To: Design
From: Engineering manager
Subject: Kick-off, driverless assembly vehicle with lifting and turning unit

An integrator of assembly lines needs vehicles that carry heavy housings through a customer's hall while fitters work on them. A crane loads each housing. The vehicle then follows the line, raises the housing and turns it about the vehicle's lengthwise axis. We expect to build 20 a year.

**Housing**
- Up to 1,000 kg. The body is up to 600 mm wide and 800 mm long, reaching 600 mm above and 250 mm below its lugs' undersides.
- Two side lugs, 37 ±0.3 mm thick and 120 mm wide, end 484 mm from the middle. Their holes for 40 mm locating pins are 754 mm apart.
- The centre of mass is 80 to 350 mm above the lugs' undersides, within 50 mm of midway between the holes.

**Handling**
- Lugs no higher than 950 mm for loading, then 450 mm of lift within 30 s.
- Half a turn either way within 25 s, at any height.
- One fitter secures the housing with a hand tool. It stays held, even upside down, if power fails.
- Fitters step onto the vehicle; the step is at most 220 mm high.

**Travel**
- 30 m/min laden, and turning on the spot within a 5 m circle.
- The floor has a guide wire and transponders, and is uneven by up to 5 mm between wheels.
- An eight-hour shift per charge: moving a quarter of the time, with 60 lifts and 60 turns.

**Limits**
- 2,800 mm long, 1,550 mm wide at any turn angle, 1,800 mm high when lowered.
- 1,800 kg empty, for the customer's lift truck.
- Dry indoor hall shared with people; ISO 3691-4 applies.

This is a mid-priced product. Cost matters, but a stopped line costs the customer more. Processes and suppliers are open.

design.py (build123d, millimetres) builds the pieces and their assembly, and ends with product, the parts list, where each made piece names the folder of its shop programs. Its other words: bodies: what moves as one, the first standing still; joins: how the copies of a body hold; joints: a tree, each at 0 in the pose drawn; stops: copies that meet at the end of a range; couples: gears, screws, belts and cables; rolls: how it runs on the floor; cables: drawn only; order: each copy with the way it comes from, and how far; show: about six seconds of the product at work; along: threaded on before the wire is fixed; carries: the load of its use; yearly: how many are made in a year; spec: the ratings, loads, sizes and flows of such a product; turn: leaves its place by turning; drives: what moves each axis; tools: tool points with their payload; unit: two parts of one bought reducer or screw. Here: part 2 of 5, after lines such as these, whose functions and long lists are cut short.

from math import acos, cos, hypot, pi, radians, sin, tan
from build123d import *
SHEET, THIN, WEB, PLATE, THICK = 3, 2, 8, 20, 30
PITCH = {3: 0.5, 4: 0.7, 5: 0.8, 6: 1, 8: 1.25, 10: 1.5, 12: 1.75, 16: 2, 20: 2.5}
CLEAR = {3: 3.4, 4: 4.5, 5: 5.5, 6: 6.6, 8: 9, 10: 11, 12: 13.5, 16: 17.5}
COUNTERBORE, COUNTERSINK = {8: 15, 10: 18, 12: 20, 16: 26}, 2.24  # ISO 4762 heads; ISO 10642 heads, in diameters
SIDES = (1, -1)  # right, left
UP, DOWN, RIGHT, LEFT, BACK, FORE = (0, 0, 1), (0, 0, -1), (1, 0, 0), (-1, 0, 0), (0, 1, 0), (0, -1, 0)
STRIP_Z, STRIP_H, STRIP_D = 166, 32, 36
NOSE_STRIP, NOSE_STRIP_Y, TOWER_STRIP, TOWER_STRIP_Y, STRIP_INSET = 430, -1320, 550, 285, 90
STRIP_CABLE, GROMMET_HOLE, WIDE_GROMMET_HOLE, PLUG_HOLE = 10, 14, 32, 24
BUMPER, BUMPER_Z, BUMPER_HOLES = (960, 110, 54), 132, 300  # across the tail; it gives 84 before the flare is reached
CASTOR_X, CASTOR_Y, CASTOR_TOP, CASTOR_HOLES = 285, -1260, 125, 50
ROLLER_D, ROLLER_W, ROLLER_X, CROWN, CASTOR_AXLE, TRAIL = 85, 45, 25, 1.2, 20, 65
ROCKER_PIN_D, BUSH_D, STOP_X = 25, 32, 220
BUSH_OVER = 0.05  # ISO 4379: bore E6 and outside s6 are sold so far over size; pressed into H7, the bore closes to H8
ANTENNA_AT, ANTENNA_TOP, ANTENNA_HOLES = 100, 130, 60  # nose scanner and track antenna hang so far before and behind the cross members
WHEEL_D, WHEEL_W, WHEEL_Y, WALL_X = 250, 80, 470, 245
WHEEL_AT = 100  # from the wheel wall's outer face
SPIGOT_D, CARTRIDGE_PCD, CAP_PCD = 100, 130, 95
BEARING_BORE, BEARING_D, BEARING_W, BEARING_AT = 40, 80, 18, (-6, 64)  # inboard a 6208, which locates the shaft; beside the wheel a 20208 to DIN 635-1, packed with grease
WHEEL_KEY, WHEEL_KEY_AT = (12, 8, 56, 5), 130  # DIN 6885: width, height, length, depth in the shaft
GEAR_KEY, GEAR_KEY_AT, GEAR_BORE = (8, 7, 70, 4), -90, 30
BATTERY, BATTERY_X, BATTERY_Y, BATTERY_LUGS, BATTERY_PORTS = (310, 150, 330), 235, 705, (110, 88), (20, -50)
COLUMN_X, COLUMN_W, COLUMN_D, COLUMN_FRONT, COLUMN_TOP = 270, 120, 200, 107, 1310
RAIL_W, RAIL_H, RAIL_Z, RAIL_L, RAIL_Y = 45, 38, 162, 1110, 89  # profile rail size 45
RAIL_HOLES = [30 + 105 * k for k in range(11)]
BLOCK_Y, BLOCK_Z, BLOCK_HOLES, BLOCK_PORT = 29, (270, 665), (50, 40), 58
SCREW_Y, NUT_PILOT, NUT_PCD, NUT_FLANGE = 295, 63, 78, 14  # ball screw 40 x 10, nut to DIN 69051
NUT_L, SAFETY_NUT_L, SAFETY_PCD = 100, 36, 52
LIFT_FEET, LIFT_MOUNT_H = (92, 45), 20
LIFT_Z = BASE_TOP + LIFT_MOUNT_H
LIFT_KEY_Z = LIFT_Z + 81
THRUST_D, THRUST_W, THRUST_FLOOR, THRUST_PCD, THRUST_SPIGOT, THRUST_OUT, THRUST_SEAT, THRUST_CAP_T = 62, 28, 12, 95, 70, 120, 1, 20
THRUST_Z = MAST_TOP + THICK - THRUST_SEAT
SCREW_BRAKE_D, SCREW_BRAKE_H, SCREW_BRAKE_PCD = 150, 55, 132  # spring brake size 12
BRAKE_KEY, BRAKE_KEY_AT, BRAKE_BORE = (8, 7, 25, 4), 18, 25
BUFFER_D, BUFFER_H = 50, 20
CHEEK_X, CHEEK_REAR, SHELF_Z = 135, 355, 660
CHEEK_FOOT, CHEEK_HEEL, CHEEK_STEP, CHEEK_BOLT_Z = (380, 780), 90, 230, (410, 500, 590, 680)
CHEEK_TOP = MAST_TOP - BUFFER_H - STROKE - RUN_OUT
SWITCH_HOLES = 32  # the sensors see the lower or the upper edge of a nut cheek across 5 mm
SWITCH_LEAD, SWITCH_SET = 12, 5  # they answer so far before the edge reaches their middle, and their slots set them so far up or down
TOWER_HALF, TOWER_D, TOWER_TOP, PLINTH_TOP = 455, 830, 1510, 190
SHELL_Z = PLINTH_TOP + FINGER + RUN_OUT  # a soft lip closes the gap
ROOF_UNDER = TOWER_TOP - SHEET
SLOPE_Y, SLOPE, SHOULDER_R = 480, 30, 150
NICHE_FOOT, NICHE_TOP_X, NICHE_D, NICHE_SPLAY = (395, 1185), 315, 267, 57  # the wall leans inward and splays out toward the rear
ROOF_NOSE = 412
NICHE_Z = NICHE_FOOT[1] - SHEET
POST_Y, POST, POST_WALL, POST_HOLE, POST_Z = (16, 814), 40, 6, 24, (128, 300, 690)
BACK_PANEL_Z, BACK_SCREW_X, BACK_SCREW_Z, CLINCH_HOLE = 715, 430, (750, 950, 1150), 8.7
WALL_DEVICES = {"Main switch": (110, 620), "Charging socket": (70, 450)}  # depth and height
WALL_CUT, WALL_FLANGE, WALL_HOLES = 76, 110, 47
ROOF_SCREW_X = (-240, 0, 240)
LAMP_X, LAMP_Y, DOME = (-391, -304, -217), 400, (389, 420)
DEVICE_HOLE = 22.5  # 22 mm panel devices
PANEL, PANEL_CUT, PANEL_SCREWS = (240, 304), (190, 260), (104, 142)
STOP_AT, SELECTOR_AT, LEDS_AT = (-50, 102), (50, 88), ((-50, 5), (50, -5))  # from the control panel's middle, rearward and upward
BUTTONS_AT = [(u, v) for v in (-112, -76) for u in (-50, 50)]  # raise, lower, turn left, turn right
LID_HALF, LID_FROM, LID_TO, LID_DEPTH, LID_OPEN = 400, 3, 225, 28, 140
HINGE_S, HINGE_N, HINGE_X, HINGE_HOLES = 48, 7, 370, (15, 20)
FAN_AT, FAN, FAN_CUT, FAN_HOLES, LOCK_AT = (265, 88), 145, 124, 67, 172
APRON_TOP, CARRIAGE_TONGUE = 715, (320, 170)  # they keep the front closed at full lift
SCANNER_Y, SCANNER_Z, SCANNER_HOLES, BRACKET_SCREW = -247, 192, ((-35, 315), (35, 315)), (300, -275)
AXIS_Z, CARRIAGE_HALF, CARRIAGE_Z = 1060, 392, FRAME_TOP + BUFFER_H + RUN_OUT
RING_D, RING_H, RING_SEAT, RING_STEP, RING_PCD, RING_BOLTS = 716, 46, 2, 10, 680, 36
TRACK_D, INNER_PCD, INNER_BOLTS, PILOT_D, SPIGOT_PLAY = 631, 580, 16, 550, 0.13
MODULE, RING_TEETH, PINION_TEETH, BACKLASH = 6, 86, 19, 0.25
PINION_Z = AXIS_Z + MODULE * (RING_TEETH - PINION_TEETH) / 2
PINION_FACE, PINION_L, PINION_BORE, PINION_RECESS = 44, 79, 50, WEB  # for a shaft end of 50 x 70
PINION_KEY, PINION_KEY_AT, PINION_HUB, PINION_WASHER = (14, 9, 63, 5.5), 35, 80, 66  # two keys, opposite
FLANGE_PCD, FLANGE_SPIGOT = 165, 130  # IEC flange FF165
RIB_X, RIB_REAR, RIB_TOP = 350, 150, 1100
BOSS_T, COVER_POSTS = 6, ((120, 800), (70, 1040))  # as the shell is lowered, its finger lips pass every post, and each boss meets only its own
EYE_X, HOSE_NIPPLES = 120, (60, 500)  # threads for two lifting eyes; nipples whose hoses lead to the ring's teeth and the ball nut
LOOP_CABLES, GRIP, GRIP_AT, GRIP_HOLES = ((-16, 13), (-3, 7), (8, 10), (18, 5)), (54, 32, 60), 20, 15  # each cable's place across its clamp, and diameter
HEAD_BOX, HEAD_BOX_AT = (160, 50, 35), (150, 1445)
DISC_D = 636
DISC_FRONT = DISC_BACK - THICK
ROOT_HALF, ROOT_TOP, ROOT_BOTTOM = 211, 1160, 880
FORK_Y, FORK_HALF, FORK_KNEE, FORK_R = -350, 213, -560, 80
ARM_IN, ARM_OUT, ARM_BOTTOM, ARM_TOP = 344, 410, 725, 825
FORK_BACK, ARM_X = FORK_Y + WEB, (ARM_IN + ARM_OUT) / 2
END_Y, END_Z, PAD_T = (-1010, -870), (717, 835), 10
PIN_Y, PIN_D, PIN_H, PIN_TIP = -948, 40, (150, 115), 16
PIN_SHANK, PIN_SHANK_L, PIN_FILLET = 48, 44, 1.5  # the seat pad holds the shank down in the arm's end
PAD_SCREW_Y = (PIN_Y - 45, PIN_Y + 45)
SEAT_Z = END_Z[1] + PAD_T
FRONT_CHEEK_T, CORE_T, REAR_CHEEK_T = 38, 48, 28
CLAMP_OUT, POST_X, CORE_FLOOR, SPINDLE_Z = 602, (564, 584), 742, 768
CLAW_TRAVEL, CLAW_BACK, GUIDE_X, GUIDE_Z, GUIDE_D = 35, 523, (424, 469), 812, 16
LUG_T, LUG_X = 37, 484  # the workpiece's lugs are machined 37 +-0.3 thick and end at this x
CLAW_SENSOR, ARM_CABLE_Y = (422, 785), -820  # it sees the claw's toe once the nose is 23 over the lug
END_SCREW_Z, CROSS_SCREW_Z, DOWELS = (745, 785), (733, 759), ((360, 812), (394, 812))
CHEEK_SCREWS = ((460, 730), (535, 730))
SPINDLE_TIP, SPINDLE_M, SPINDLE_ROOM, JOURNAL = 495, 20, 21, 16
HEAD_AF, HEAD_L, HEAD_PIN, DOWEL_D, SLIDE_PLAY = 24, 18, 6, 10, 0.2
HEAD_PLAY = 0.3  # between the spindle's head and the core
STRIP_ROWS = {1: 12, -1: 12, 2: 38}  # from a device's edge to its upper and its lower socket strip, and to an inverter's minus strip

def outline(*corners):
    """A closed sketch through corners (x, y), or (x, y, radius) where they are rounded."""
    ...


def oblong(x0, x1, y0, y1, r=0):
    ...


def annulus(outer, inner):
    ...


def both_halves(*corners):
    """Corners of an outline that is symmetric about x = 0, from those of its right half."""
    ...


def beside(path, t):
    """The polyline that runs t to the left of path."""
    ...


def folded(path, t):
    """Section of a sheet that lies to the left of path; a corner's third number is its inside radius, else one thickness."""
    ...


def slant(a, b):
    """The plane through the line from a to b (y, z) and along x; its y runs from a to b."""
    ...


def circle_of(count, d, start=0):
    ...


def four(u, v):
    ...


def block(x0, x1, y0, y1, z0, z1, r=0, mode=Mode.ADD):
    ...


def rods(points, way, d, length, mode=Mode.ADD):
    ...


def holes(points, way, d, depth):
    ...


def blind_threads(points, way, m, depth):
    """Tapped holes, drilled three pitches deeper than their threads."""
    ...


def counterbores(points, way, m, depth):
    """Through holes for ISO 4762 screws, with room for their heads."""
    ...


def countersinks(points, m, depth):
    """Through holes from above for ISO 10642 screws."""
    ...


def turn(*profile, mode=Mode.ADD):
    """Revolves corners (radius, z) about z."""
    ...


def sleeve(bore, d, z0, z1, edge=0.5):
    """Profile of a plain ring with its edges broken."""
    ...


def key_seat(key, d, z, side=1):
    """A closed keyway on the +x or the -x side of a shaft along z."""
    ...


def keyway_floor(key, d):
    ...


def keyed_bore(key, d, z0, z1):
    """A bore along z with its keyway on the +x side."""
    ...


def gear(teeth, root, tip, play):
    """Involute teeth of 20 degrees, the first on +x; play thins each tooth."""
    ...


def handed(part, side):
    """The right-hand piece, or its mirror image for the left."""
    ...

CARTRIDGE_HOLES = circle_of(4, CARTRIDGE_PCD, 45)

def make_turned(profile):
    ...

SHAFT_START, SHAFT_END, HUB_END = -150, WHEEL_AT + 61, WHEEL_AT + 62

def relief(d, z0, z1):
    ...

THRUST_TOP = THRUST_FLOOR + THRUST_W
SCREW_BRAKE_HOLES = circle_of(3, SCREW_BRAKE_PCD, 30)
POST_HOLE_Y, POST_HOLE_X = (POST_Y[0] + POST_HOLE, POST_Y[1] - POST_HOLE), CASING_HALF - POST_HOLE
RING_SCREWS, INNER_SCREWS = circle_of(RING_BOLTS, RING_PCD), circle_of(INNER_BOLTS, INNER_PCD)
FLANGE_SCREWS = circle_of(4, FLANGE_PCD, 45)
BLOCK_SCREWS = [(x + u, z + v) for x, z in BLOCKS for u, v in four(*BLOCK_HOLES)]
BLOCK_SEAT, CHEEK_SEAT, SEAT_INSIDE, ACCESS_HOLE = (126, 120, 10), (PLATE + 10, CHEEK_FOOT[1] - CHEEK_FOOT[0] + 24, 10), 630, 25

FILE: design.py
BLOCK_SEATS, BLOCK_PORTS = [[(s * COLUMN_X, z + t * inward) for s in SIDES for t, z in zip(SIDES, BLOCK_Z)] for inward in (5, BLOCK_PORT)]
CHEEK_SEATS = [(s * (CHEEK_X + PLATE / 2), sum(CHEEK_FOOT) / 2) for s in SIDES]
CHEEK_BOLTS = [(x, z) for x, _ in CHEEK_SEATS for z in CHEEK_BOLT_Z]
NIPPLES = BLOCK_PORTS + [(s * HOSE_NIPPLES[0], HOSE_NIPPLES[1]) for s in SIDES]  # sunk in the front; the raised head bares them above the hood
TEETH_PORT, HOSE_HOLE = AXIS_Z - MODULE * RING_TEETH / 2, 6.5
NUT_SCREWS = [spot for a in (15, 45) for spot in four(NUT_PCD / 2 * cos(radians(a)), NUT_PCD / 2 * sin(radians(a)))]  # DIN 69051, hole pattern 2
HEAD_BOX_SCREWS = [(HEAD_BOX_AT[0], HEAD_BOX_AT[1] + s * (HEAD_BOX[1] / 2 + 9)) for s in SIDES]


def make_carriage_plate():
    """About the ring's centre, with its front at y = 0."""
    front = lambda spots: [(x, 0, z - AXIS_Z) for x, z in spots]
    with BuildPart() as p:
        edge = [CARRIAGE_TONGUE, (CARRIAGE_TONGUE[0], CARRIAGE_Z), (CARRIAGE_HALF, CARRIAGE_Z), (CARRIAGE_HALF, NICHE_Z - 2), (NICHE_TOP_X - 4, ROOF_UNDER)]
        extrude(Plane.XZ * outline(*both_halves(*[(x, z - AXIS_Z) for x, z in edge])), -THICK)
        extrude(Plane.XZ * annulus(RING_D, SEAT_INSIDE), -RING_SEAT, mode=Mode.SUBTRACT)
        holes([(0, 0, PINION_Z - AXIS_Z)], BACK, FLANGE_SPIGOT, THICK)
        holes([(x, 0, z) for x, z in RING_SCREWS], BACK, 12, THICK)
        holes([(x, 0, z) for x, z in INNER_SCREWS], BACK, ACCESS_HOLE, THICK)  # the fixture's screws go in through these
        holes([(0, 0, 0)], BACK, ACCESS_HOLE, THICK)  # for the claw sensors' cables
        holes([(x, 0, PINION_Z - AXIS_Z + z) for x, z in FLANGE_SCREWS], BACK, 12, THICK)
        with BuildSketch(Plane.XZ.offset(-THICK)):
            for seats, size in ((BLOCK_SEATS, BLOCK_SEAT), (CHEEK_SEATS, CHEEK_SEAT)):
                with Locations(*[(x, z - AXIS_Z) for x, z in seats]):
                    RectangleRounded(*size)
        extrude(amount=THICK - BLOCK_Y, mode=Mode.SUBTRACT)
        counterbores(front(BLOCK_SCREWS), BACK, 12, THICK)  # behind the hood's apron
        counterbores(front(CHEEK_BOLTS), BACK, 10, THICK)
        holes(front(NIPPLES), BACK, COUNTERBORE[12], 13)
        holes(front(NIPPLES), BACK, 6, THICK)
        holes(front([(0, TEETH_PORT)]), BACK, HOSE_HOLE, THICK)
        blind_threads([(x, THICK, z - AXIS_Z) for x, z in HEAD_BOX_SCREWS], FORE, 4, 8)
        blind_threads([(x, THICK / 2, ROOF_UNDER - AXIS_Z) for x in ROOF_SCREW_X], DOWN, 8, 17)
        blind_threads([(s * EYE_X, THICK / 2, ROOF_UNDER - AXIS_Z) for s in SIDES], DOWN, 16, 30)
    return p.part


def make_rib():
    with BuildPart() as p:
        extrude(Plane.YZ * outline((THICK, CARRIAGE_Z), (THICK + 50, CARRIAGE_Z), (RIB_REAR, BLOCK_Z[1] - 200), (RIB_REAR, RIB_TOP, 10), (THICK, RIB_TOP)), PLATE / 2, both=True)
    return p.part


CHEEK_CLAMPS = [(CHEEK_HEEL, z) for z in (455, 545, 635, 725)]  # for the mill's clamping screws


def make_nut_cheek(stock=0):  # stock: left on its foot for the mill
    with BuildPart() as p:
        low, high = CHEEK_FOOT
        edge = outline((BLOCK_Y - stock, low), (CHEEK_HEEL, low, 20), (CHEEK_REAR, low + CHEEK_REAR - CHEEK_HEEL, 20), (CHEEK_REAR, CHEEK_TOP, 10),
                       (CHEEK_STEP, CHEEK_TOP, 5), (CHEEK_STEP, high, 5), (BLOCK_Y - stock, high))
        extrude(Plane.YZ * edge, PLATE / 2, both=True)
        holes([(-PLATE / 2, y, z) for y, z in CHEEK_CLAMPS], RIGHT, CLEAR[8], PLATE)
        blind_threads([(0, BLOCK_Y, z) for z in CHEEK_BOLT_Z], BACK, 10, 25)
    return p.part


NUT_SEAT_D, NUT_SEAT = 98, 1.5  # the faced seat of the nut's flange
NUT_Z = SHELF_Z + NUT_SEAT


def make_nut_shelf():
    with BuildPart() as p:
        extrude(oblong(-CHEEK_X, CHEEK_X, -55, 55), THICK)
        holes([(0, 0, 0)], UP, NUT_PILOT, THICK)
        holes([(0, 0, 0)], UP, NUT_SEAT_D, NUT_SEAT)
        holes([(x, y, 0) for x, y in NUT_SCREWS], UP, 8, THICK)
    return p.part


PINION_TIP, KEYWAY_R = MODULE * (PINION_TEETH + 2) / 2, 0.5
PINION_BLANK = [(PINION_BORE / 2 + 1, 0), (PINION_HUB / 2 - 1, 0), (PINION_HUB / 2, 1), (PINION_HUB / 2, PINION_L - PINION_FACE, 2), (PINION_TIP - 1, PINION_L - PINION_FACE),
                (PINION_TIP, PINION_L - PINION_FACE + 1), (PINION_TIP, PINION_L - 1), (PINION_TIP - 1, PINION_L), (PINION_WASHER / 2 + 3, PINION_L),
                (PINION_WASHER / 2 + 3, PINION_L - PINION_RECESS, 1.5), (PINION_BORE / 2, PINION_L - PINION_RECESS), (PINION_BORE / 2, 1)]


def make_pinion():
    with BuildPart() as p:
        turn(*PINION_BLANK)
        extrude(gear(PINION_TEETH, PINION_TIP - 2.25 * MODULE, PINION_TIP + 0.3, BACKLASH), PINION_L, mode=Mode.INTERSECT)
        floor = keyway_floor(PINION_KEY, PINION_BORE)
        block(-floor, floor, -PINION_KEY[0] / 2, PINION_KEY[0] / 2, 0, PINION_L, KEYWAY_R, Mode.SUBTRACT)
    return p.part


# ---------------------------------------------------------------- lifting shell

ROOF = [(TOWER_D, NICHE_Z), (TOWER_D, TOWER_TOP - (TOWER_D - SLOPE_Y) * tan(radians(SLOPE)), SHOULDER_R - SHEET), (SLOPE_Y, TOWER_TOP), (0, TOWER_TOP)]
HINGE_PLANE = Plane(slant(ROOF[2], ROOF[1]).from_local_coords((0, HINGE_S, HINGE_N)), x_dir=RIGHT, z_dir=slant(ROOF[2], ROOF[1]).z_dir)
HINGE_SCREWS = [(s * HINGE_X + t * HINGE_HOLES[0], HINGE_HOLES[1]) for s in SIDES for t in SIDES]
FAN_SCREWS = [(FAN_AT[0] + x, FAN_AT[1] + y) for x, y in four(FAN_HOLES, FAN_HOLES)]


def make_side_cover(side=1):
    with BuildPart() as p:
        path = [(CARRIAGE_HALF + 2, 0), (TOWER_HALF, 0), (TOWER_HALF, TOWER_D), (BACK_SCREW_X - 20, TOWER_D)]
        extrude(Plane.XY.offset(SHELL_Z) * folded(path, SHEET), NICHE_Z - SHELL_Z)
        under = beside(ROOF, SHEET)
        crown = outline((NICHE_D, NICHE_Z), under[0], (*under[1], SHOULDER_R - SHEET), (*under[2], SHEET), (NICHE_D, ROOF_UNDER))
        extrude(Plane.YZ.offset(TOWER_HALF - SHEET) * (crown & oblong(0, TOWER_D - 2 * SHEET, 0, TOWER_TOP)), SHEET)
        holes([(TOWER_HALF, y, z) for y, z in COVER_POSTS], LEFT, CLEAR[8], SHEET)
        holes([(BACK_SCREW_X, TOWER_D, z) for z in BACK_SCREW_Z], FORE, CLINCH_HOLE, SHEET)
    return handed(p.part, side)


def make_roof():
    with BuildPart() as p:
        extrude(Plane.YZ * folded(ROOF, SHEET), TOWER_HALF, both=True)
        plan = outline(*both_halves((ROOF_NOSE, 0, 25), (TOWER_HALF, NICHE_D - 60), (TOWER_HALF, TOWER_D + 1)))
        extrude(plan, TOWER_TOP + 1, mode=Mode.INTERSECT)
        extrude(HINGE_PLANE * oblong(-LID_HALF - 3, LID_HALF + 3, -2, LID_TO + 5, 3), -HINGE_N - SHEET, mode=Mode.SUBTRACT)
        holes([HINGE_PLANE.from_local_coords((x, -y, 0)) for x, y in HINGE_SCREWS], -HINGE_PLANE.z_dir, CLEAR[4], HINGE_N + SHEET)
        holes([(x, LAMP_Y, TOWER_TOP) for x in LAMP_X] + [(*DOME, TOWER_TOP)], DOWN, DEVICE_HOLE, SHEET)
        holes([(x, THICK / 2, TOWER_TOP) for x in ROOF_SCREW_X], DOWN, CLEAR[8], SHEET)
    return p.part


def niche_point(y, z):
    """A point on the outer face of the right niche's wall."""
    rise = (z - NICHE_FOOT[1]) / (ROOF_UNDER - NICHE_FOOT[1])
    return Vector(NICHE_FOOT[0] + NICHE_SPLAY * y / NICHE_D + (NICHE_TOP_X - NICHE_FOOT[0]) * rise, y, z)


NICHE_ALONG = niche_point(1, 0) - niche_point(0, 0)
NICHE_WALL = Plane(niche_point(NICHE_D / 2, (NICHE_FOOT[1] + ROOF_UNDER) / 2), NICHE_ALONG, NICHE_ALONG.cross(niche_point(0, 1) - niche_point(0, 0)))


def make_niche_wall():
    with BuildPart() as p:
        rear, foot = NICHE_D + SHEET * NICHE_WALL.z_dir.Y, NICHE_FOOT[1] + SHEET * NICHE_WALL.z_dir.Z
        corners = [NICHE_WALL.to_local_coords(niche_point(y, z)) for y, z in ((0, foot), (rear, foot), (rear, ROOF_UNDER), (0, ROOF_UNDER))]
        extrude(outline(*[(c.X, c.Y) for c in corners]), SHEET / 2, both=True)
        block(-PANEL_CUT[0] / 2, PANEL_CUT[0] / 2, -PANEL_CUT[1] / 2, PANEL_CUT[1] / 2, -SHEET, SHEET, 8, Mode.SUBTRACT)
        holes([(u, v, -SHEET / 2) for u, v in four(*PANEL_SCREWS)], UP, 3, SHEET)
    return p.part


def make_niche_floor():
    with BuildPart() as p:
        inside = NICHE_FOOT[0] - SHEET
        extrude(outline((inside, 0), (TOWER_HALF, 0, 2 * SHEET), (TOWER_HALF, NICHE_D), (inside + NICHE_SPLAY - 1, NICHE_D)), SHEET / 2, both=True)
    return p.part


def make_niche_back():
    with BuildPart() as p:
        inside, wall = TOWER_HALF - SHEET, [(niche_point(NICHE_D, z).X - 2 * SHEET, z) for z in (ROOF_UNDER, NICHE_Z)]
        extrude(Plane.XZ * outline((inside, NICHE_Z), (inside, ROOF_UNDER), *wall), SHEET / 2, both=True)
    return p.part


def make_control_panel():
    with BuildPart() as p:
        extrude(oblong(-PANEL[0] / 2, PANEL[0] / 2, -PANEL[1] / 2, PANEL[1] / 2, 6), THIN / 2, both=True)
        holes([(u, v, -THIN / 2) for u, v in (STOP_AT, SELECTOR_AT, *BUTTONS_AT)], UP, DEVICE_HOLE, THIN)
        holes([(u, v, -THIN / 2) for u, v in four(*PANEL_SCREWS)], UP, CLEAR[3], THIN)
        holes([(u, v, -THIN / 2) for u, v in LEDS_AT], UP, 8, THIN)
    return p.part


def make_back_panel():
    with BuildPart() as p:
        extrude(Plane.XZ * oblong(-TOWER_HALF + 6, TOWER_HALF - 6, BACK_PANEL_Z, NICHE_Z - 2, 6), -THIN)
        holes([(s * BACK_SCREW_X, 0, z) for s in SIDES for z in BACK_SCREW_Z], BACK, CLEAR[6], THIN)
    return p.part


def make_lid():
    """About its hinge line, lying shut."""
    with BuildPart() as p:
        face, edge = -HINGE_N, -HINGE_N - LID_DEPTH
        extrude(Plane.XZ.offset(-LID_FROM) * folded([(LID_HALF, edge), (LID_HALF, face), (-LID_HALF, face), (-LID_HALF, edge)], THIN), LID_FROM - LID_TO + 3 * THIN)
        extrude(Plane.YZ * folded([(LID_TO, edge), (LID_TO, face), (LID_TO - 4 * THIN, face)], THIN), LID_HALF - 3 * THIN, both=True)
        block(FAN_AT[0] - FAN_CUT / 2, FAN_AT[0] + FAN_CUT / 2, FAN_AT[1] - FAN_CUT / 2, FAN_AT[1] + FAN_CUT / 2, face - THIN, face, 6, Mode.SUBTRACT)
        holes([(x, y, face) for x, y in HINGE_SCREWS + FAN_SCREWS], DOWN, CLEAR[4], THIN)
        holes([(0, LOCK_AT, face)], DOWN, DEVICE_HOLE, THIN)
    return p.part


def make_lid_rest():  # the shut lid lies on it, and the lock's cam turns under it
    with BuildPart() as p:
        extrude(Plane.YZ * folded([(20, -25), (20, 0), (-20, 0)], SHEET), TOWER_HALF - SHEET, both=True)
    return p.part


# ---------------------------------------------------------------- cradle

NECK_HALF, NECK_LOW = ARM_OUT - WEB, ARM_BOTTOM - 2  # inside the side plates, at the fork
NECK_RUN = DISC_FRONT - FORK_BACK
FORK = [(ARM_IN, END_Y[1]), (ARM_IN, FORK_KNEE, FORK_R), (FORK_HALF, FORK_Y, FORK_R)]
PILOT_INSIDE, PILOT_DEPTH, DISC_HOLE = 496, RING_SEAT + 4, 120
DISC_CLAMPS = circle_of(4, 200, 45)  # for the mill's clamping screws, inside the neck


def make_fixture_plate():
    """Its back, with the ring's seat and the groove for its pilot, is on top."""
    with BuildPart() as p:
        Cylinder(DISC_D / 2, THICK, align=(Align.CENTER, Align.CENTER, Align.MAX))
        extrude(annulus(PILOT_D, PILOT_INSIDE), -PILOT_DEPTH, mode=Mode.SUBTRACT)
        extrude(annulus(DISC_D, PILOT_D), -RING_SEAT, mode=Mode.SUBTRACT)
        holes([(0, 0, 0)], DOWN, DISC_HOLE, THICK)
        holes([(x, y, 0) for x, y in DISC_CLAMPS], DOWN, CLEAR[8], THICK)
        holes([(x, y, 0) for x, y in INNER_SCREWS], DOWN, 16, THICK)
    return p.part


def make_neck_top():
    with BuildPart() as p:
        extrude(outline(*both_halves((ARM_OUT, 0), (ROOT_HALF + 10, hypot(NECK_RUN, ROOT_TOP - ARM_TOP)))), WEB)
    return p.part


def make_neck_bottom():
    with BuildPart() as p:
        length, short = hypot(NECK_RUN, ROOT_BOTTOM - NECK_LOW), WEB * (ROOT_BOTTOM - NECK_LOW) / NECK_RUN
        extrude(outline(*both_halves((NECK_HALF - (NECK_HALF - ROOT_HALF) * short / length, short), (ROOT_HALF, length))), WEB)
    return p.part


def make_neck_side():
    with BuildPart() as p:
        length, short = hypot(NECK_RUN, NECK_HALF - ROOT_HALF), WEB * (NECK_HALF - ROOT_HALF) / NECK_RUN
        height = lambda root, tip: root + (tip - root) * short / length
        extrude(outline((short, height(ROOT_BOTTOM, ARM_BOTTOM)), (length, ARM_BOTTOM), (length, ARM_TOP), (short, height(ROOT_TOP, ARM_TOP))), WEB)
    return p.part


def make_fork_web():
    with BuildPart() as p:
        extrude(folded(both_halves(*FORK)[::-1], WEB), ARM_TOP - ARM_BOTTOM)
    return p.part


def make_arm_web():
    with BuildPart() as p:
        extrude(Plane.YZ * oblong(END_Y[1], FORK_BACK, ARM_BOTTOM, ARM_TOP), WEB / 2, both=True)
        holes([(-WEB / 2, ARM_CABLE_Y, CLAW_SENSOR[1])], RIGHT, GROMMET_HOLE, WEB)
    return p.part


def make_bulkhead():  # closes an arm's box where the neck meets it
    with BuildPart() as p:
        extrude(Plane.XZ * oblong(FORK_HALF + 20, ARM_OUT - WEB, ARM_BOTTOM + WEB, ARM_TOP - WEB), WEB / 2, both=True)
        holes([(ARM_IN, -WEB / 2, (ARM_BOTTOM + ARM_TOP) / 2)], BACK, PLUG_HOLE, WEB)  # for the claw sensor's cable
    return p.part


def make_arm_plate():
    with BuildPart() as p:
        with BuildSketch():
            add(oblong(FORK_HALF, ARM_OUT - WEB, END_Y[1], FORK_BACK))
            tip, knee, throat = beside([*FORK, (0, FORK_Y)], -WEB)[:3]
            add(outline((0, END_Y[1] - 1), (tip[0], END_Y[1] - 1), (*knee, FORK_R + WEB), (*throat, FORK_R + WEB), (0, FORK_BACK)), mode=Mode.SUBTRACT)
        extrude(amount=WEB / 2, both=True)
    return p.part


def make_arm_end(side=1):
    with BuildPart() as p:
        block(ARM_IN, ARM_OUT, *END_Y, *END_Z)
        blind_threads([(ARM_X, END_Y[0], z) for z in END_SCREW_Z], BACK, 12, 24)
        holes([(x, END_Y[0], z) for x, z in DOWELS], BACK, DOWEL_D, 16)
        counterbores([(ARM_IN, PIN_Y, z) for z in CROSS_SCREW_Z], RIGHT, 12, ARM_OUT - ARM_IN)
        holes([(ARM_X, PIN_Y, END_Z[1])], DOWN, PIN_SHANK, PIN_SHANK_L)
        blind_threads([(ARM_X, y, END_Z[1]) for y in PAD_SCREW_Y], DOWN, 8, 13)
    return handed(p.part, side)


# ---------------------------------------------------------------- clamps

def make_seat_pad():
    with BuildPart() as p:
        extrude(oblong(ARM_IN - ARM_X, ARM_OUT - ARM_X, END_Y[0] - PIN_Y, PIN_Y - END_Y[0], 2), PAD_T)
        holes([(0, 0, 0)], UP, PIN_D + 2 * PIN_FILLET + 0.5, PAD_T)
        countersinks([(0, y - PIN_Y, PAD_T) for y in PAD_SCREW_Y], 8, PAD_T)
    return p.part


def seat_pin(height):
    """Its rounded nose finds a hole that comes down 10 off its place."""
    shank, r, foot, shoulder = PIN_SHANK / 2 - 0.015, PIN_D / 2, -PAD_T - PIN_SHANK_L, -PAD_T - 0.05
    return [(0, foot), (shank - 1, foot), (shank, foot + 1), (shank, shoulder), (r, shoulder, PIN_FILLET), (r, height - 14, 30), (PIN_TIP / 2, height, 3), (0, height)]


def make_long_pin():
    return make_turned(seat_pin(PIN_H[0]))


def make_short_pin():
    return make_turned(seat_pin(PIN_H[1]))


def cheek_outline(inside):
    return outline((inside, END_Z[0]), (CLAMP_OUT, END_Z[0]), (CLAMP_OUT, CORE_FLOOR - 4), (POST_X[1], CORE_FLOOR + 12, 10),
                   (POST_X[0] + 4, SPINDLE_Z + 26, 10), (CLAW_BACK - 3, SEAT_Z - 1, 10), (inside, SEAT_Z - 1))


def make_front_cheek(side=1):
    with BuildPart() as p:
        extrude(Plane.XZ * cheek_outline(ARM_IN), FRONT_CHEEK_T)
        face = -FRONT_CHEEK_T
        counterbores([(ARM_X, face, z) for z in END_SCREW_Z], BACK, 12, FRONT_CHEEK_T)
        counterbores([(x, face, z) for x, z in CHEEK_SCREWS], BACK, 10, FRONT_CHEEK_T)
        holes([(x, face, z) for x, z in DOWELS], BACK, DOWEL_D, FRONT_CHEEK_T)
        holes([(x, face, GUIDE_Z) for x in GUIDE_X], BACK, GUIDE_D, FRONT_CHEEK_T)
    return handed(p.part, side)


def make_rear_cheek():
    with BuildPart() as p:
        extrude(Plane.XZ * cheek_outline(ARM_OUT), REAR_CHEEK_T / 2, both=True)
        holes([(x, -REAR_CHEEK_T / 2, z) for x, z in CHEEK_SCREWS], BACK, 10, REAR_CHEEK_T)
        holes([(x, -REAR_CHEEK_T / 2, GUIDE_Z) for x in GUIDE_X], BACK, GUIDE_D, REAR_CHEEK_T)
        holes([(CLAW_SENSOR[0], -REAR_CHEEK_T / 2, CLAW_SENSOR[1])], BACK, 12, REAR_CHEEK_T)  # M12 x 1
        blind_threads([(ARM_OUT, 0, z) for z in CROSS_SCREW_Z], RIGHT, 12, 21)
    return p.part


def make_clamp_core():
    with BuildPart() as p:
        top = SPINDLE_Z + 22
        edge = outline((ARM_OUT, END_Z[0]), (CLAMP_OUT, END_Z[0]), (CLAMP_OUT, CORE_FLOOR - 4), (POST_X[1], CORE_FLOOR - 4, 10), (POST_X[1], top, 4),
                       (POST_X[0], top, 4), (POST_X[0], CORE_FLOOR, 10), (ARM_OUT, CORE_FLOOR))
        extrude(Plane.XZ * edge, CORE_T / 2, both=True)
        holes([(x, -CORE_T / 2, z) for x, z in CHEEK_SCREWS], BACK, CLEAR[10], CORE_T)
        holes([(POST_X[1], 0, SPINDLE_Z)], LEFT, JOURNAL, POST_X[1] - POST_X[0])
    return p.part


CLAW_T, CLAW_THREAD, CLAW_TIP, CLAW_THROAT = CORE_T - SLIDE_PLAY, 32, 452, CLAW_BACK - 30
CLAW_FOOT = (CORE_FLOOR + 0.05, GUIDE_Z - GUIDE_D / 2 + 0.05 - SLIDE_PLAY)  # it slides, greased, between the core's floor and both guide pins
WEDGE, WEDGE_DRAW = 10, 0.8  # degrees; how far the nose would draw below the lug's top at the end of its travel


def under_nose(x):
    return SEAT_Z + LUG_T - WEDGE_DRAW + (LUG_X - x) * tan(radians(WEDGE))


def make_claw():
    """The nose's underside is a wedge that draws the workpiece's lug down. Shut, the toe meets the arm's end; open, the back meets the spindle's collar."""
    with BuildPart() as p:
        floor, top = CLAW_FOOT
        edge = outline((ARM_OUT, floor), (CLAW_BACK - 4, floor), (CLAW_BACK, floor + 4), (CLAW_BACK, 900, 15), (CLAW_BACK - 18, 922, 15), (CLAW_TIP, 915, 12),
                       (CLAW_TIP, under_nose(CLAW_TIP), 3), (CLAW_THROAT, under_nose(CLAW_THROAT), 10), (CLAW_THROAT, top, 10), (ARM_OUT + 5, top), (ARM_OUT, top - 2))
        extrude(Plane.XZ * edge, CLAW_T / 2, both=True)
        holes([(CLAW_BACK, 0, SPINDLE_Z)], LEFT, SPINDLE_M, CLAW_THREAD)
        holes([(ARM_OUT, 0, SPINDLE_Z)], RIGHT, SPINDLE_ROOM, CLAW_BACK - CLAW_THREAD - ARM_OUT)
    return p.part


COLLAR, SPINDLE_L = POST_X[0] - SPINDLE_TIP, CLAMP_OUT - SPINDLE_TIP
SPINDLE_THREAD, SPINDLE_RELIEF = (SPINDLE_M, PITCH[SPINDLE_M], 0, COLLAR - 11), (16.2, COLLAR - 11, COLLAR - 6)
SPINDLE = [(0, 0), (8, 0), (10, 2), (10, COLLAR - 6), (14.5, COLLAR - 6), (15, COLLAR - 5.5), (15, COLLAR - 0.05), (JOURNAL / 2 - 0.025, COLLAR - 0.05),
           (JOURNAL / 2 - 0.025, SPINDLE_L - 0.5), (JOURNAL / 2 - 0.525, SPINDLE_L), (0, SPINDLE_L)]


def make_spindle():
    with BuildPart() as p:
        turn(*SPINDLE)
        relief(*SPINDLE_RELIEF)
        holes([(0, -10, SPINDLE_L - HEAD_L / 2)], BACK, HEAD_PIN, 20)
    return p.part


def make_spindle_head():
    with BuildPart() as p:
        with BuildSketch():
            RegularPolygon(HEAD_AF / 2, 6, major_radius=False)
        extrude(amount=HEAD_L / 2 - HEAD_PLAY, both=True)
        holes([(0, 0, -HEAD_L / 2)], UP, JOURNAL, HEAD_L)
        holes([(0, -HEAD_AF / 2, 0)], BACK, HEAD_PIN, HEAD_AF)
    return p.part


# ---------------------------------------------------------------- standard parts

def hexagon(across_flats, z0, z1, mode=Mode.ADD):
    with BuildSketch(Plane.XY.offset(z0)) as sketch:
        RegularPolygon(across_flats / 2, 6, major_radius=False)
    extrude(sketch.sketch, z1 - z0, mode=mode)


def make_screw(name):
    """A screw by its name, such as ISO4762 M12x35; the face that bears is at z = 0."""
    standard, size = name.split(" M")
    m, length = map(int, size.split("x"))
    shank = [(0, -length), (m / 2 - 0.4, -length), (m / 2, 0.4 - length)]
    with BuildPart() as p:
        if standard == "ISO4762":
            r, key = {4: (3.5, 3), 5: (4.25, 4), 6: (5, 5), 8: (6.5, 6), 10: (8, 8), 12: (9, 10), 16: (12, 14)}[m]
            turn(*shank, (m / 2, 0), (r, 0), (r, 0.9 * m), (r - 0.1 * m, m), (0, m))
            hexagon(key, 0.45 * m, m, Mode.SUBTRACT)
        elif standard == "ISO7380":
            r, key = {3: (2.85, 2), 4: (3.8, 2.5), 5: (4.75, 3), 6: (5.25, 4), 8: (7, 5)}[m]
            turn(*shank, (m / 2, 0), (r, 0), (r, 0.08 * m), (0.8 * r, 0.32 * m), (0.5 * r, 0.55 * m), (0, 0.55 * m))
            hexagon(key, 0.2 * m, m, Mode.SUBTRACT)
        elif standard == "ISO10642":
            turn(*shank, (m / 2, -0.62 * m), (COUNTERSINK * m / 2, 0), (0, 0))
            hexagon({6: 4, 8: 5, 12: 8}[m], -0.4 * m, 0, Mode.SUBTRACT)
        elif standard == "ISO4017":
            turn(*shank, (m / 2, 0), (0, 0))
            hexagon({10: 16, 12: 18}[m], 0, {10: 6.4, 12: 7.5}[m])
        else:
            turn(*shank, (m / 2, 0), (2.8, 0), (2.8, 1.1), (1.6, 2.4), (0, 2.4))
    return p.part


def make_nut(m, across_flats, height):
    with BuildPart() as p:
        hexagon(across_flats, 0, height)
        holes([(0, 0, 0)], UP, m, height)
    return p.part


def make_clinch_nut():
    return make_turned([(3, -0.9), (CLINCH_HOLE / 2, -0.9), (CLINCH_HOLE / 2, 0), (5.5, 0), (5.5, 4), (3, 4)])


def make_dowel(d, length):
    edge = d / 10
    return make_turned([(0, 0), (d / 2 - edge, 0), (d / 2, edge), (d / 2, length - edge), (d / 2 - edge, length), (0, length)])


def make_key(key, d):
    width, height, length, depth = key
    with BuildPart() as p:
        with BuildSketch(Plane.YZ.offset(d / 2 - depth)):
            SlotOverall(length, width, rotation=90)
        extrude(amount=height)
    return p.part


def make_inner_ring(bore, d, width):
    land, rib = bore / 2 + 0.17 * (d - bore), d / 2 - 0.1 * (d - bore)
    return make_turned([(bore / 2 + 1, 0), (land, 0), (land, 0.25 * width), (rib, 0.4 * width), (rib, 0.6 * width), (land, 0.75 * width), (land, width),
                        (bore / 2 + 1, width), (bore / 2, width - 1), (bore / 2, 1)])


def make_outer_ring(bore, d, width):
    land, rib = bore / 2 + 0.17 * (d - bore) + 0.05, d / 2 - 0.1 * (d - bore) + 0.05
    lip = d / 2 - 0.14 * (d - bore)
    return make_turned([(lip, 0), (d / 2 - 1, 0), (d / 2, 1), (d / 2, width - 1), (d / 2 - 1, width), (lip, width), (land, width - 1), (land, 0.75 * width + 0.05),
                        (rib, 0.6 * width + 0.05), (rib, 0.4 * width - 0.05), (land, 0.25 * width - 0.05), (land, 1)])


def make_lock_nut(m, d, height):
    with BuildPart() as p:
        turn(*sleeve(m, d, 0, height))
        with PolarLocations(d / 2, 4):
            Box(4, 5, 3 * height, mode=Mode.SUBTRACT)
    return p.part


def make_shaft_seal():
    return make_turned([(25, 0), (26.5, 0), (28, 5), (32, 5), (32, 0), (34.12, 0), (34.12, 8), (27, 8), (25, 3)])


def make_bush():
    bore, seat = (ROCKER_PIN_D + BUSH_OVER) / 2, (BUSH_D + BUSH_OVER) / 2
    return make_turned([(bore, -3.5), (20, -3.5), (20, 0), (seat, 0), (seat, PLATE - 1), (BUSH_D / 2 - 0.5, PLATE), (bore, PLATE)])


def make_grommet(hole, wall, bore):
    r, b = hole / 2, bore / 2
    return make_turned([(b, -1.5), (r + 1, -1.5), (r + 1, 0), (r, 0), (r, wall), (r + 3, wall), (r + 3, wall + 2), (b, wall + 2)])


def make_access_plug():
    r = ACCESS_HOLE / 2 + 0.3
    return make_turned([(0, 0), (0, -2), (r - 3, -2), (r - 3, -12), (r - 1, -12), (r, -10), (r, 0)])


def make_buffer():
    r = BUFFER_D / 2
    return make_turned([(0, -8), (4, -8), (4, 0), (r, 0), (r, BUFFER_H - 3), (r - 3, BUFFER_H), (0, BUFFER_H)])


def make_gearbox_mount():
    """The lift gearbox rides on the screw's end; four of these take its weight and torque, and let it follow the screw."""
    return make_turned([(0, -10), (5, -10), (5, 0), (20, 0), (20, LIFT_MOUNT_H), (5, LIFT_MOUNT_H), (5, LIFT_MOUNT_H - 13), (0, LIFT_MOUNT_H - 13)])


def make_grease_nipple():
    with BuildPart() as p:
        turn((0, -5.5), (3, -5.5), (3, 3.5), (2.4, 5), (3.25, 7.5), (2, 10), (0, 10))
        hexagon(7, 0, 3.5)
    return p.part


# ---------------------------------------------------------------- bought drive units

TRAVEL_MOTOR, LIFT_MOTOR, TURN_MOTOR, BRAKE_L, ENCODER_L = (120, 230), (130, 220), (130, 230), 60, 40
SHAFT_COLLAR = (50, 30)  # where a hollow shaft carries its crown wheel, and how wide that is

TRAVEL_FLANGE = [(0, y, z) for y, z in CARTRIDGE_HOLES]


def make_motor(d, length):
    """Along z from its flange; the terminal box is on +x."""
    with BuildPart() as p:
        block(-d / 2, d / 2, -d / 2, d / 2, 0, 14, 16)
        rods([(0, 0, 14)], UP, d - 16, length - 14)
        with Locations((0, 0, length / 2 + 4)):
            with PolarLocations(d / 2 - 5, 16):
                Box(9, 4, length - 44)
        rods([(0, 0, length - 12)], UP, d, 12)
        block(d / 2 - 16, d / 2 + 36, -34, 34, length - 96, length - 24, 6)
    return p.part


def make_brake(d):
    with BuildPart() as p:
        turn((0, 0), (d / 2 - 4, 0), (d / 2 - 4, 16), (d / 2 - 8, 16), (d / 2 - 8, 24), (d / 2 - 4, 24), (d / 2 - 4, BRAKE_L - 5), (d / 2 - 9, BRAKE_L), (0, BRAKE_L))
        rods([(d / 2 - 8, 0, 40)], RIGHT, 8, 34)  # hand release
        rods([(d / 2 + 22, 0, 40)], RIGHT, 16, 16)
    return p.part


def make_encoder():
    with BuildPart() as p:
        turn((0, 0), (29, 0), (29, ENCODER_L - 3), (26, ENCODER_L), (0, ENCODER_L))
        rods([(25, 0, 24)], RIGHT, 14, 20)  # M12 plug
    return p.part


def make_travel_gearbox():
    """About the axle, where it meets the wheel wall."""
    with BuildPart() as p:
        extrude(Plane.YZ * oblong(-80, 80, -75, 105, 22), -130)
        rods([(0, 0, 0)], RIGHT, SPIGOT_D - 0.04, 4)
        holes([(0, 0, 0)], RIGHT, 70, 4)
        holes([(0, 0, 0)], LEFT, 45.1, 130)
        holes([(SHAFT_START + PLATE + SHAFT_COLLAR[0] - 0.05, 0, 0)], RIGHT, 56.1, SHAFT_COLLAR[1] + 0.1)
        holes(TRAVEL_FLANGE, LEFT, 10, 20)
    return p.part


def make_hollow_shaft(length):
    with BuildPart() as p:
        rods([(0, 0, 0)], UP, 45, length)
        rods([(0, 0, SHAFT_COLLAR[0])], UP, 56, SHAFT_COLLAR[1])
        keyed_bore(GEAR_KEY, GEAR_BORE, 0, length)
    return p.part


LIFT_BOX_H, LIFT_BOX_REAR, LIFT_MOTOR_Z = 146, 85, 76


def make_lift_gearbox():
    with BuildPart() as p:
        block(-75, 75, -80, LIFT_BOX_REAR, 0, LIFT_BOX_H, 14)
        block(-108, 108, -62, 62, 0, 15, 10)
        holes([(x, y, 0) for x, y in four(*LIFT_FEET)], UP, CLEAR[10], 15)
        holes([(0, 0, 16)], UP, 45.1, LIFT_BOX_H)
        holes([(0, 0, 16 + SHAFT_COLLAR[0])], UP, 56.1, SHAFT_COLLAR[1] + 0.1)
    return p.part


TURN_MOTOR_AT = (0, 118, -100)


def make_turn_gearbox():
    """About the pinion's axis, where its flange meets the carriage."""
    with BuildPart() as p:
        rods([(0, -4, 0)], BACK, FLANGE_SPIGOT - 0.04, 4)
        rods([(0, 0, 0)], BACK, 200, 12)
        rods([(0, 12, 0)], BACK, 124, 43)
        rods([(0, 55, 0)], BACK, 196, 60)
        extrude(Plane.XZ.offset(-55) * oblong(-80, 80, TURN_MOTOR_AT[2], 85, 22), -125)
        holes([(x, 0, z) for x, z in FLANGE_SCREWS], BACK, CLEAR[12], 12)
        holes([(0, -4, 0)], BACK, PINION_HUB + 10, 6)
        holes([(0, -4, 0)], BACK, 60.1, 120)
    return p.part


TURN_SHAFT_END = PINION_L - PINION_RECESS - 1


def make_turn_output():
    with BuildPart() as p:
        turn((0, -115), (30, -115), (30, 0), (PINION_BORE / 2 - 0.01, 0), (PINION_BORE / 2 - 0.01, TURN_SHAFT_END - 1), (PINION_BORE / 2 - 1, TURN_SHAFT_END), (0, TURN_SHAFT_END))
        for s in SIDES:
            key_seat(PINION_KEY, PINION_BORE, PINION_KEY_AT, s)
        holes([(0, 0, TURN_SHAFT_END)], DOWN, 12, 30)
    return p.part


def make_tyre():
    r = WHEEL_D / 2
    return make_turned([(r - 20, 0), (r - 4, 0), (r, 4), (r, WHEEL_W - 4), (r - 4, WHEEL_W), (r - 20, WHEEL_W)])


def make_wheel_centre():
    rim, hub = WHEEL_D / 2 - 20, HUB_END - WHEEL_AT
    with BuildPart() as p:
        turn((0, 0), (35, 0), (38, 30), (rim - 12, 30), (rim - 9, 0), (rim, 0), (rim, WHEEL_W), (rim - 9, WHEEL_W), (rim - 12, 48), (38, 48), (35, hub), (0, hub))
        keyed_bore(WHEEL_KEY, BEARING_BORE, 0, hub)
        holes([(x, y, 0) for x, y in circle_of(6, 132)], UP, 30, WHEEL_W)
    return p.part


def make_castor_plate():
    with BuildPart() as p:
        block(-65, 65, -65, 65, CASTOR_TOP - 10, CASTOR_TOP, 10)
        turn((0, 88), (22, 88), (22, 92), (15, 92), (15, 108), (55, 108), (55, CASTOR_TOP - 10), (0, CASTOR_TOP - 10))
        holes([(x, y, CASTOR_TOP) for x, y in four(CASTOR_HOLES, CASTOR_HOLES)], DOWN, CLEAR[10], 10)
    return p.part


def make_castor_fork():
    with BuildPart() as p:
        extrude(Plane.YZ * outline((-40, 100), (-40, 88), (TRAIL - 12, 24, 10), (TRAIL + 20, 24, 10), (TRAIL + 20, 60, 10), (55, 100)), 56, both=True)
        block(-48, 48, -60, 100, 0, 92.05, mode=Mode.SUBTRACT)
        rods([(0, 0, 100)], UP, 110, 7.95)
        holes([(0, 0, 90)], UP, 30.1, 20)
        rods([(-56, TRAIL, ROLLER_D / 2)], RIGHT, CASTOR_AXLE, 112)
        rods([(ROLLER_W / 2 - ROLLER_X + 0.5, TRAIL, ROLLER_D / 2)], RIGHT, 30, 2 * ROLLER_X - ROLLER_W - 1)
    return p.part


def make_castor_roller():
    """Each turns by itself, and its crown keeps the patch small, so that the castor swivels by rolling."""
    bore, rim, side = CASTOR_AXLE / 2 + 0.05, ROLLER_D / 2 - CROWN, ROLLER_W / 2
    with BuildPart() as p:
        with BuildSketch(Plane.XZ):
            with BuildLine():
                Polyline((rim, side), (bore, side), (bore, -side), (rim, -side))
                ThreePointArc((rim, -side), (ROLLER_D / 2, 0), (rim, side))
            make_face()
        revolve(axis=Axis.Z)
    return p.part


def rail_section(play=0):
    half, waist = RAIL_W / 2 + play, RAIL_W / 2 - 5 + play
    return outline(*both_halves((half, 0), (half, -10 - play), (waist, -15 - play), (waist, -21 + play), (half, -26 + play), (half, -34 - play), (half - 4, -RAIL_H - play)))


def make_rail():
    with BuildPart() as p:
        extrude(rail_section(), RAIL_L)
        holes([(0, 0, z) for z in RAIL_HOLES], FORE, 14, RAIL_H)
        holes([(0, -RAIL_H, z) for z in RAIL_HOLES], BACK, 20, 17)
    return p.part


def make_guide_block():
    with BuildPart() as p:
        block(-60, 60, 0, 15, -50, 50)
        block(-41, 41, 2, 50, -69.5, 69.5, 3)
        extrude(Plane.XY.offset(-70) * rail_section(0.05).moved(Pos(0, RAIL_Y - BLOCK_Y)), 140, mode=Mode.SUBTRACT)
        holes([(x, 0, z) for x, z in four(*BLOCK_HOLES)], BACK, 12, 15)
        rods([(0, 0, BLOCK_PORT)], BACK, 10, 2)  # its grease port, sealed against the carriage
        holes([(0, 0, BLOCK_PORT)], BACK, 3, 6)
    return p.part


THRUST_AT = THRUST_Z + THRUST_FLOOR
SCREW_BRAKE_Z = THRUST_Z + THRUST_TOP + THRUST_CAP_T
SCREW_FOOT, SCREW_THREAD_TOP, SCREW_TOP = LIFT_Z + 26, THRUST_AT + THRUST_W + 18, SCREW_BRAKE_Z + 35
SAFETY_SCREWS = circle_of(4, SAFETY_PCD, 45)


def make_ball_screw():
    with BuildPart() as p:
        stub, neck = BRAKE_BORE / 2 - 0.01, LIFT_Z + LIFT_BOX_H + 5
        turn((0, SCREW_FOOT), (14, SCREW_FOOT), (14.99, SCREW_FOOT + 1), (14.99, neck), (16, neck + 1), (16, 480), (20, 484), (20, THRUST_AT), (15, THRUST_AT),
             (15, SCREW_THREAD_TOP - 1), (14, SCREW_THREAD_TOP), (stub, SCREW_THREAD_TOP), (stub, SCREW_TOP - 1), (stub - 1, SCREW_TOP), (0, SCREW_TOP))
        key_seat(GEAR_KEY, GEAR_BORE, LIFT_KEY_Z)
        key_seat(BRAKE_KEY, BRAKE_BORE, SCREW_BRAKE_Z + BRAKE_KEY_AT)
    return p.part


def make_ball_nut():
    with BuildPart() as p:
        turn((20.05, -NUT_L), (31.5, -NUT_L), (31.5, -NUT_FLANGE), (46.5, -NUT_FLANGE), (46.5, 0), (31.48, 0), (31.48, 9), (30.5, 10), (20.05, 10))
        block(-50, 50, -35, 35, -NUT_L, 10, mode=Mode.INTERSECT)
        holes([(x, y, 0) for x, y in NUT_SCREWS], DOWN, CLEAR[8], NUT_FLANGE)
        holes([(x, y, -NUT_L) for x, y in SAFETY_SCREWS], UP, 5, 12)
    return p.part


def make_safety_nut():
    """Its thread lies in the screw's groove without touching, clocked by the screw's maker; the ball nut bears on it if the balls fail."""
    with BuildPart() as p:
        turn(*sleeve(40.5, NUT_PILOT, -NUT_L - SAFETY_NUT_L, -NUT_L))
        holes([(x, y, -NUT_L) for x, y in SAFETY_SCREWS], DOWN, CLEAR[5], SAFETY_NUT_L)
    return p.part


def make_screw_brake():
    """The lift's second brake: it holds the screw itself, whatever fails in key, gearbox or motor brake."""
    r = SCREW_BRAKE_D / 2
    with BuildPart() as p:
        turn((20.05, 0), (r, 0), (r, SCREW_BRAKE_H - 2), (r - 2, SCREW_BRAKE_H), (20.05, SCREW_BRAKE_H), (20.05, 18), (55, 18), (55, 8), (20.05, 8))
        holes([(x, y, 0) for x, y in SCREW_BRAKE_HOLES], UP, CLEAR[6], SCREW_BRAKE_H)
    return p.part


def make_brake_rotor():
    with BuildPart() as p:
        rods([(0, 0, 3)], UP, 40, 30)
        rods([(0, 0, 8.05)], UP, 109.9, 9.9)
        keyed_bore(BRAKE_KEY, BRAKE_BORE, 3, 33)
    return p.part


def make_outer_slewing_ring():
    r, rim = TRACK_D / 2 + 0.05, RING_D / 2 - SPIGOT_PLAY
    with BuildPart() as p:
        turn((r + 3, 0), (rim - 0.5, 0), (rim, 0.5), (rim, RING_H - 1), (RING_D / 2 - 1, RING_H), (r, RING_H), (r, 38), (r + 10, 28), (r, 18), (r, 10))
        holes([(x, y, 0) for x, y in RING_SCREWS], UP, CLEAR[12], RING_H)
        for x, y in circle_of(4, RING_D - 2, 45):
            rods([(x, y, 28)], (x, y, 0), 8, 13)  # grease nipple
    return p.part


def make_inner_slewing_ring():
    r, pitch, top = TRACK_D / 2, MODULE * RING_TEETH / 2, RING_STEP + RING_H
    with BuildPart() as p:
        turn((pitch - 5, RING_STEP), (r, RING_STEP), (r, 18), (r + 10, 28), (r, 38), (r, top), (PILOT_D / 2 - SPIGOT_PLAY, top), (PILOT_D / 2 - SPIGOT_PLAY, top + 2.5),
             (PILOT_D / 2 - 0.6, top + 3), (pitch + 9, top + 3), (pitch + 9, top), (pitch - 5, top))
        extrude(gear(RING_TEETH, pitch - 5.5, pitch + 1.25 * MODULE, -0.05), top, mode=Mode.SUBTRACT)
        counterbores([(x, y, RING_STEP) for x, y in INNER_SCREWS], UP, 16, RING_H)
    return p.part


# ---------------------------------------------------------------- bought electrics and fittings

def make_battery():
    w, d, h = BATTERY
    with BuildPart() as p:
        block(-w / 2, w / 2, -d / 2, d / 2, 0, h, 8)
        for s in SIDES:
            block(s * BATTERY_LUGS[0] - 18, s * BATTERY_LUGS[0] + 18, -d / 2 - 25, d / 2 + 25, 0, 6, 5)
        holes([(x, y, 0) for x, y in four(*BATTERY_LUGS)], UP, CLEAR[8], 6)
        rods([(s * 110, 0, h) for s in SIDES], UP, 22, 14)  # terminals
        rods([(s * BATTERY_PORTS[0], BATTERY_PORTS[1], h) for s in SIDES], UP, 14, 10)  # M12 sockets of the CAN bus
    return p.part


def strip_height(h, row):
    return (h / 2 - STRIP_ROWS[row]) * (1 if row > 0 else -1)


def make_switchgear(w, h, d, name=None):
    """A device on its foot, with a keyed socket strip along its upper and lower front edge."""
    with BuildPart() as p:
        block(-w / 2, w / 2, -h / 2 - 18, h / 2 + 18, 0, SHEET, 4)
        block(-w / 2, w / 2, -h / 2, h / 2, SHEET, d, 3)
        holes([(0, s * (h / 2 + 9), 0) for s in SIDES], UP, CLEAR[4], SHEET)
        for row in STRIP_ROWS if name == "Inverter" else SIDES:
            block(-w / 2 + 6, w / 2 - 6, strip_height(h, row) - 6, strip_height(h, row) + 6, d, d + 8)
        if name == "Inverter":
            with Locations(*[(x, 0, d) for x in range(-24, 25, 12)]):
                Box(5, h - 100, 24, mode=Mode.SUBTRACT)
    return p.part


def make_wall_device(name):
    """Its flange lies on the rear wall at z = 0, its body stands inside."""
    flange, body = WALL_FLANGE / 2, WALL_CUT / 2 - 1
    with BuildPart() as p:
        block(-flange, flange, -flange, flange, 0, 4, 6)
        block(-body, body, -body, body, -WALL_DEVICES[name][0], 0, 6)
        holes([(x, y, 0) for x, y in four(WALL_HOLES, WALL_HOLES)], UP, CLEAR[5], 4)
        rods([(0, 0, 4)], UP, 70, 12)
        if name == "Main switch":
            block(-8, 8, -34, 34, 16, 40, 6)
        else:
            rods([(0, 0, 16)], UP, 76, 8)  # spring flap
    return p.part


def make_contact_strip(length):
    with BuildPart() as p:
        extrude(Plane.YZ * outline((0, -STRIP_H / 2), (-STRIP_D, -STRIP_H / 2, 12), (-STRIP_D, STRIP_H / 2, 12), (0, STRIP_H / 2)), length / 2, both=True)
        holes([(s * (length / 2 - STRIP_INSET), 0, 0) for s in SIDES], FORE, 6, 12)
    return p.part


def make_rear_bumper():
    width, depth, height = BUMPER
    with BuildPart() as p:
        extrude(outline(*both_halves((width / 2, 0), (width / 2, -depth, 40))), height / 2, both=True)
        holes([(s * BUMPER_HOLES, 0, 0) for s in SIDES], FORE, 6, 12)
        holes([(s * POST_HOLE_X, 0, POST_Z[0] - BUMPER_Z) for s in SIDES], FORE, 14, depth)  # for the plinth's screws
    return p.part


def make_nose_scanner():  # it looks ahead under the nose's tab, 45 above the floor
    with BuildPart() as p:
        block(-70, 70, -25, 25, -14, 0, 6)
        block(-40, 40, -40, 40, -70, 0, 10)
        with Locations((0, 0, -70)):
            Cone(30, 36, 30, align=(Align.CENTER, Align.CENTER, Align.MAX))
        holes([(s * ANTENNA_HOLES, 0, 0) for s in SIDES], DOWN, 6, 14)
    return p.part


CLAW_SENSOR_L = 50


def make_claw_sensor():
    """Along z from the rear cheek's outer face; its lock nut is drawn with it."""
    with BuildPart() as p:
        rods([(0, 0, 1 - REAR_CHEEK_T)], UP, 12, CLAW_SENSOR_L)
        hexagon(17, 0, 4)
    return p.part


def make_antenna():
    with BuildPart() as p:
        block(-80, 80, -25, 25, -68, 0, 6)
        holes([(s * ANTENNA_HOLES, 0, 0) for s in SIDES], DOWN, 6, 14)
    return p.part


def make_sensor(holes_at, w, h):
    with BuildPart() as p:
        block(-holes_at - 9, holes_at + 9, -20, 20, 0, SHEET, 4)
        block(-w / 2, w / 2, -20, 20, SHEET, h, 4)
        holes([(s * holes_at, 0, 0) for s in SIDES], UP, CLEAR[5], SHEET)
    return p.part


def make_lift_sensor():
    sensor = make_sensor(SWITCH_HOLES, 40, 50)
    with BuildPart() as p:
        add(sensor)
        with BuildSketch():
            with Locations(*[(s * SWITCH_HOLES, 0) for s in SIDES]):
                SlotCenterToCenter(2 * SWITCH_SET, CLEAR[5], rotation=90)
        extrude(amount=SHEET, mode=Mode.SUBTRACT)
    return p.part


def make_scanner():
    """It hangs head down, so that it sweeps just above the deck."""
    with BuildPart() as p:
        block(-51, 51, -105, 0, 46, 150, 10)
        with Locations((0, -55, 0)):
            Cone(36, 46, 46, align=(Align.CENTER, Align.CENTER, Align.MIN))
        holes([(x, 0, z - SCANNER_Z) for x, z in SCANNER_HOLES], FORE, 6, 12)
    return p.part


def make_cable_clamp():
    w, d, h = GRIP
    with BuildPart() as p:
        block(-w / 2, w / 2, 0, d, -h / 2, h / 2, 3)
        for x, cable_d in LOOP_CABLES:
            holes([(x, GRIP_AT, -h / 2)], UP, cable_d + 0.2, h)
        holes([(0, 0, s * GRIP_HOLES) for s in SIDES], BACK, 5, 13)
    return p.part


BARREL = 26  # of a 22 mm panel device, behind its collar


def make_panel_device(*head):
    return make_turned([(0, -BARREL), (11, -BARREL), (11, 0), *head])


def make_lens():
    return make_turned([(0, -7), (22, -7), (22, 0), (27, 0), (27, 30), (24, 42), (16, 51), (0, 55)])


def make_selector():
    with BuildPart() as p:
        turn((0, -BARREL), (11, -BARREL), (11, 0), (24, 0), (24, 8), (21, 14), (0, 14))
        block(-6, 6, -22, 22, 14, 30, 4)
    return p.part


def make_led_bar():
    with BuildPart() as p:
        block(-8, 8, -50, 50, 0, 3, 3)
    return p.part


def make_filter_fan():
    with BuildPart() as p:
        block(-FAN / 2, FAN / 2, -FAN / 2, FAN / 2, 0, 10, 4)
        block(-FAN_CUT / 2 + 1, FAN_CUT / 2 - 1, -FAN_CUT / 2 + 1, FAN_CUT / 2 - 1, -50, 0, 8)
        with Locations((0, 0, 10)):
            with GridLocations(42, 13, 3, 9):
                Box(38, 7, 10, mode=Mode.SUBTRACT)  # louvres
        holes([(x, y, 0) for x, y in four(FAN_HOLES, FAN_HOLES)], UP, 4, 9)
        turn((22, -50), (56, -50), (56, -30), (22, -30), mode=Mode.SUBTRACT)
    return p.part


LEAF_TOP = 5 - HINGE_N


def make_fixed_leaf():
    opened = lambda y: (y * cos(radians(LID_OPEN)) - LEAF_TOP * sin(radians(LID_OPEN)), y * sin(radians(LID_OPEN)) + LEAF_TOP * cos(radians(LID_OPEN)))
    with BuildPart() as p:
        block(-25, 25, -32, -6.5, -HINGE_N, LEAF_TOP)
        for x in (-25, 11):
            rods([(x, 0, 0)], RIGHT, 12, 14)
            block(x, x + 14, -7, -2, -HINGE_N, LEAF_TOP)
        rods([(-25, 0, 0)], RIGHT, 6, 50)
        extrude(Plane.YZ * outline(opened(12), opened(22), (-26, LEAF_TOP), (opened(12)[0], LEAF_TOP)), 6, both=True)  # stop for the open lid
        holes([(s * HINGE_HOLES[0], -HINGE_HOLES[1], -HINGE_N) for s in SIDES], UP, 4, 5)
    return p.part


def make_moving_leaf():
    with BuildPart() as p:
        block(-25, 25, 6.5, 32, -HINGE_N, LEAF_TOP)
        rods([(-10.9, 0, 0)], RIGHT, 12, 21.8)
        block(-10.9, 10.9, 3, 7, -HINGE_N, LEAF_TOP)
        holes([(-25, 0, 0)], RIGHT, 6.02, 50)
        holes([(s * HINGE_HOLES[0], HINGE_HOLES[1], -HINGE_N) for s in SIDES], UP, 4, 5)
    return p.part


TONGUE_Z = -LID_DEPTH - SHEET - 1


def make_lock_housing():
    return make_turned([(7.05, -BARREL), (11, -BARREL), (11, 0), (16, 0), (16, 4), (13, 7), (9.05, 7), (9.05, 0), (7.05, 0)])
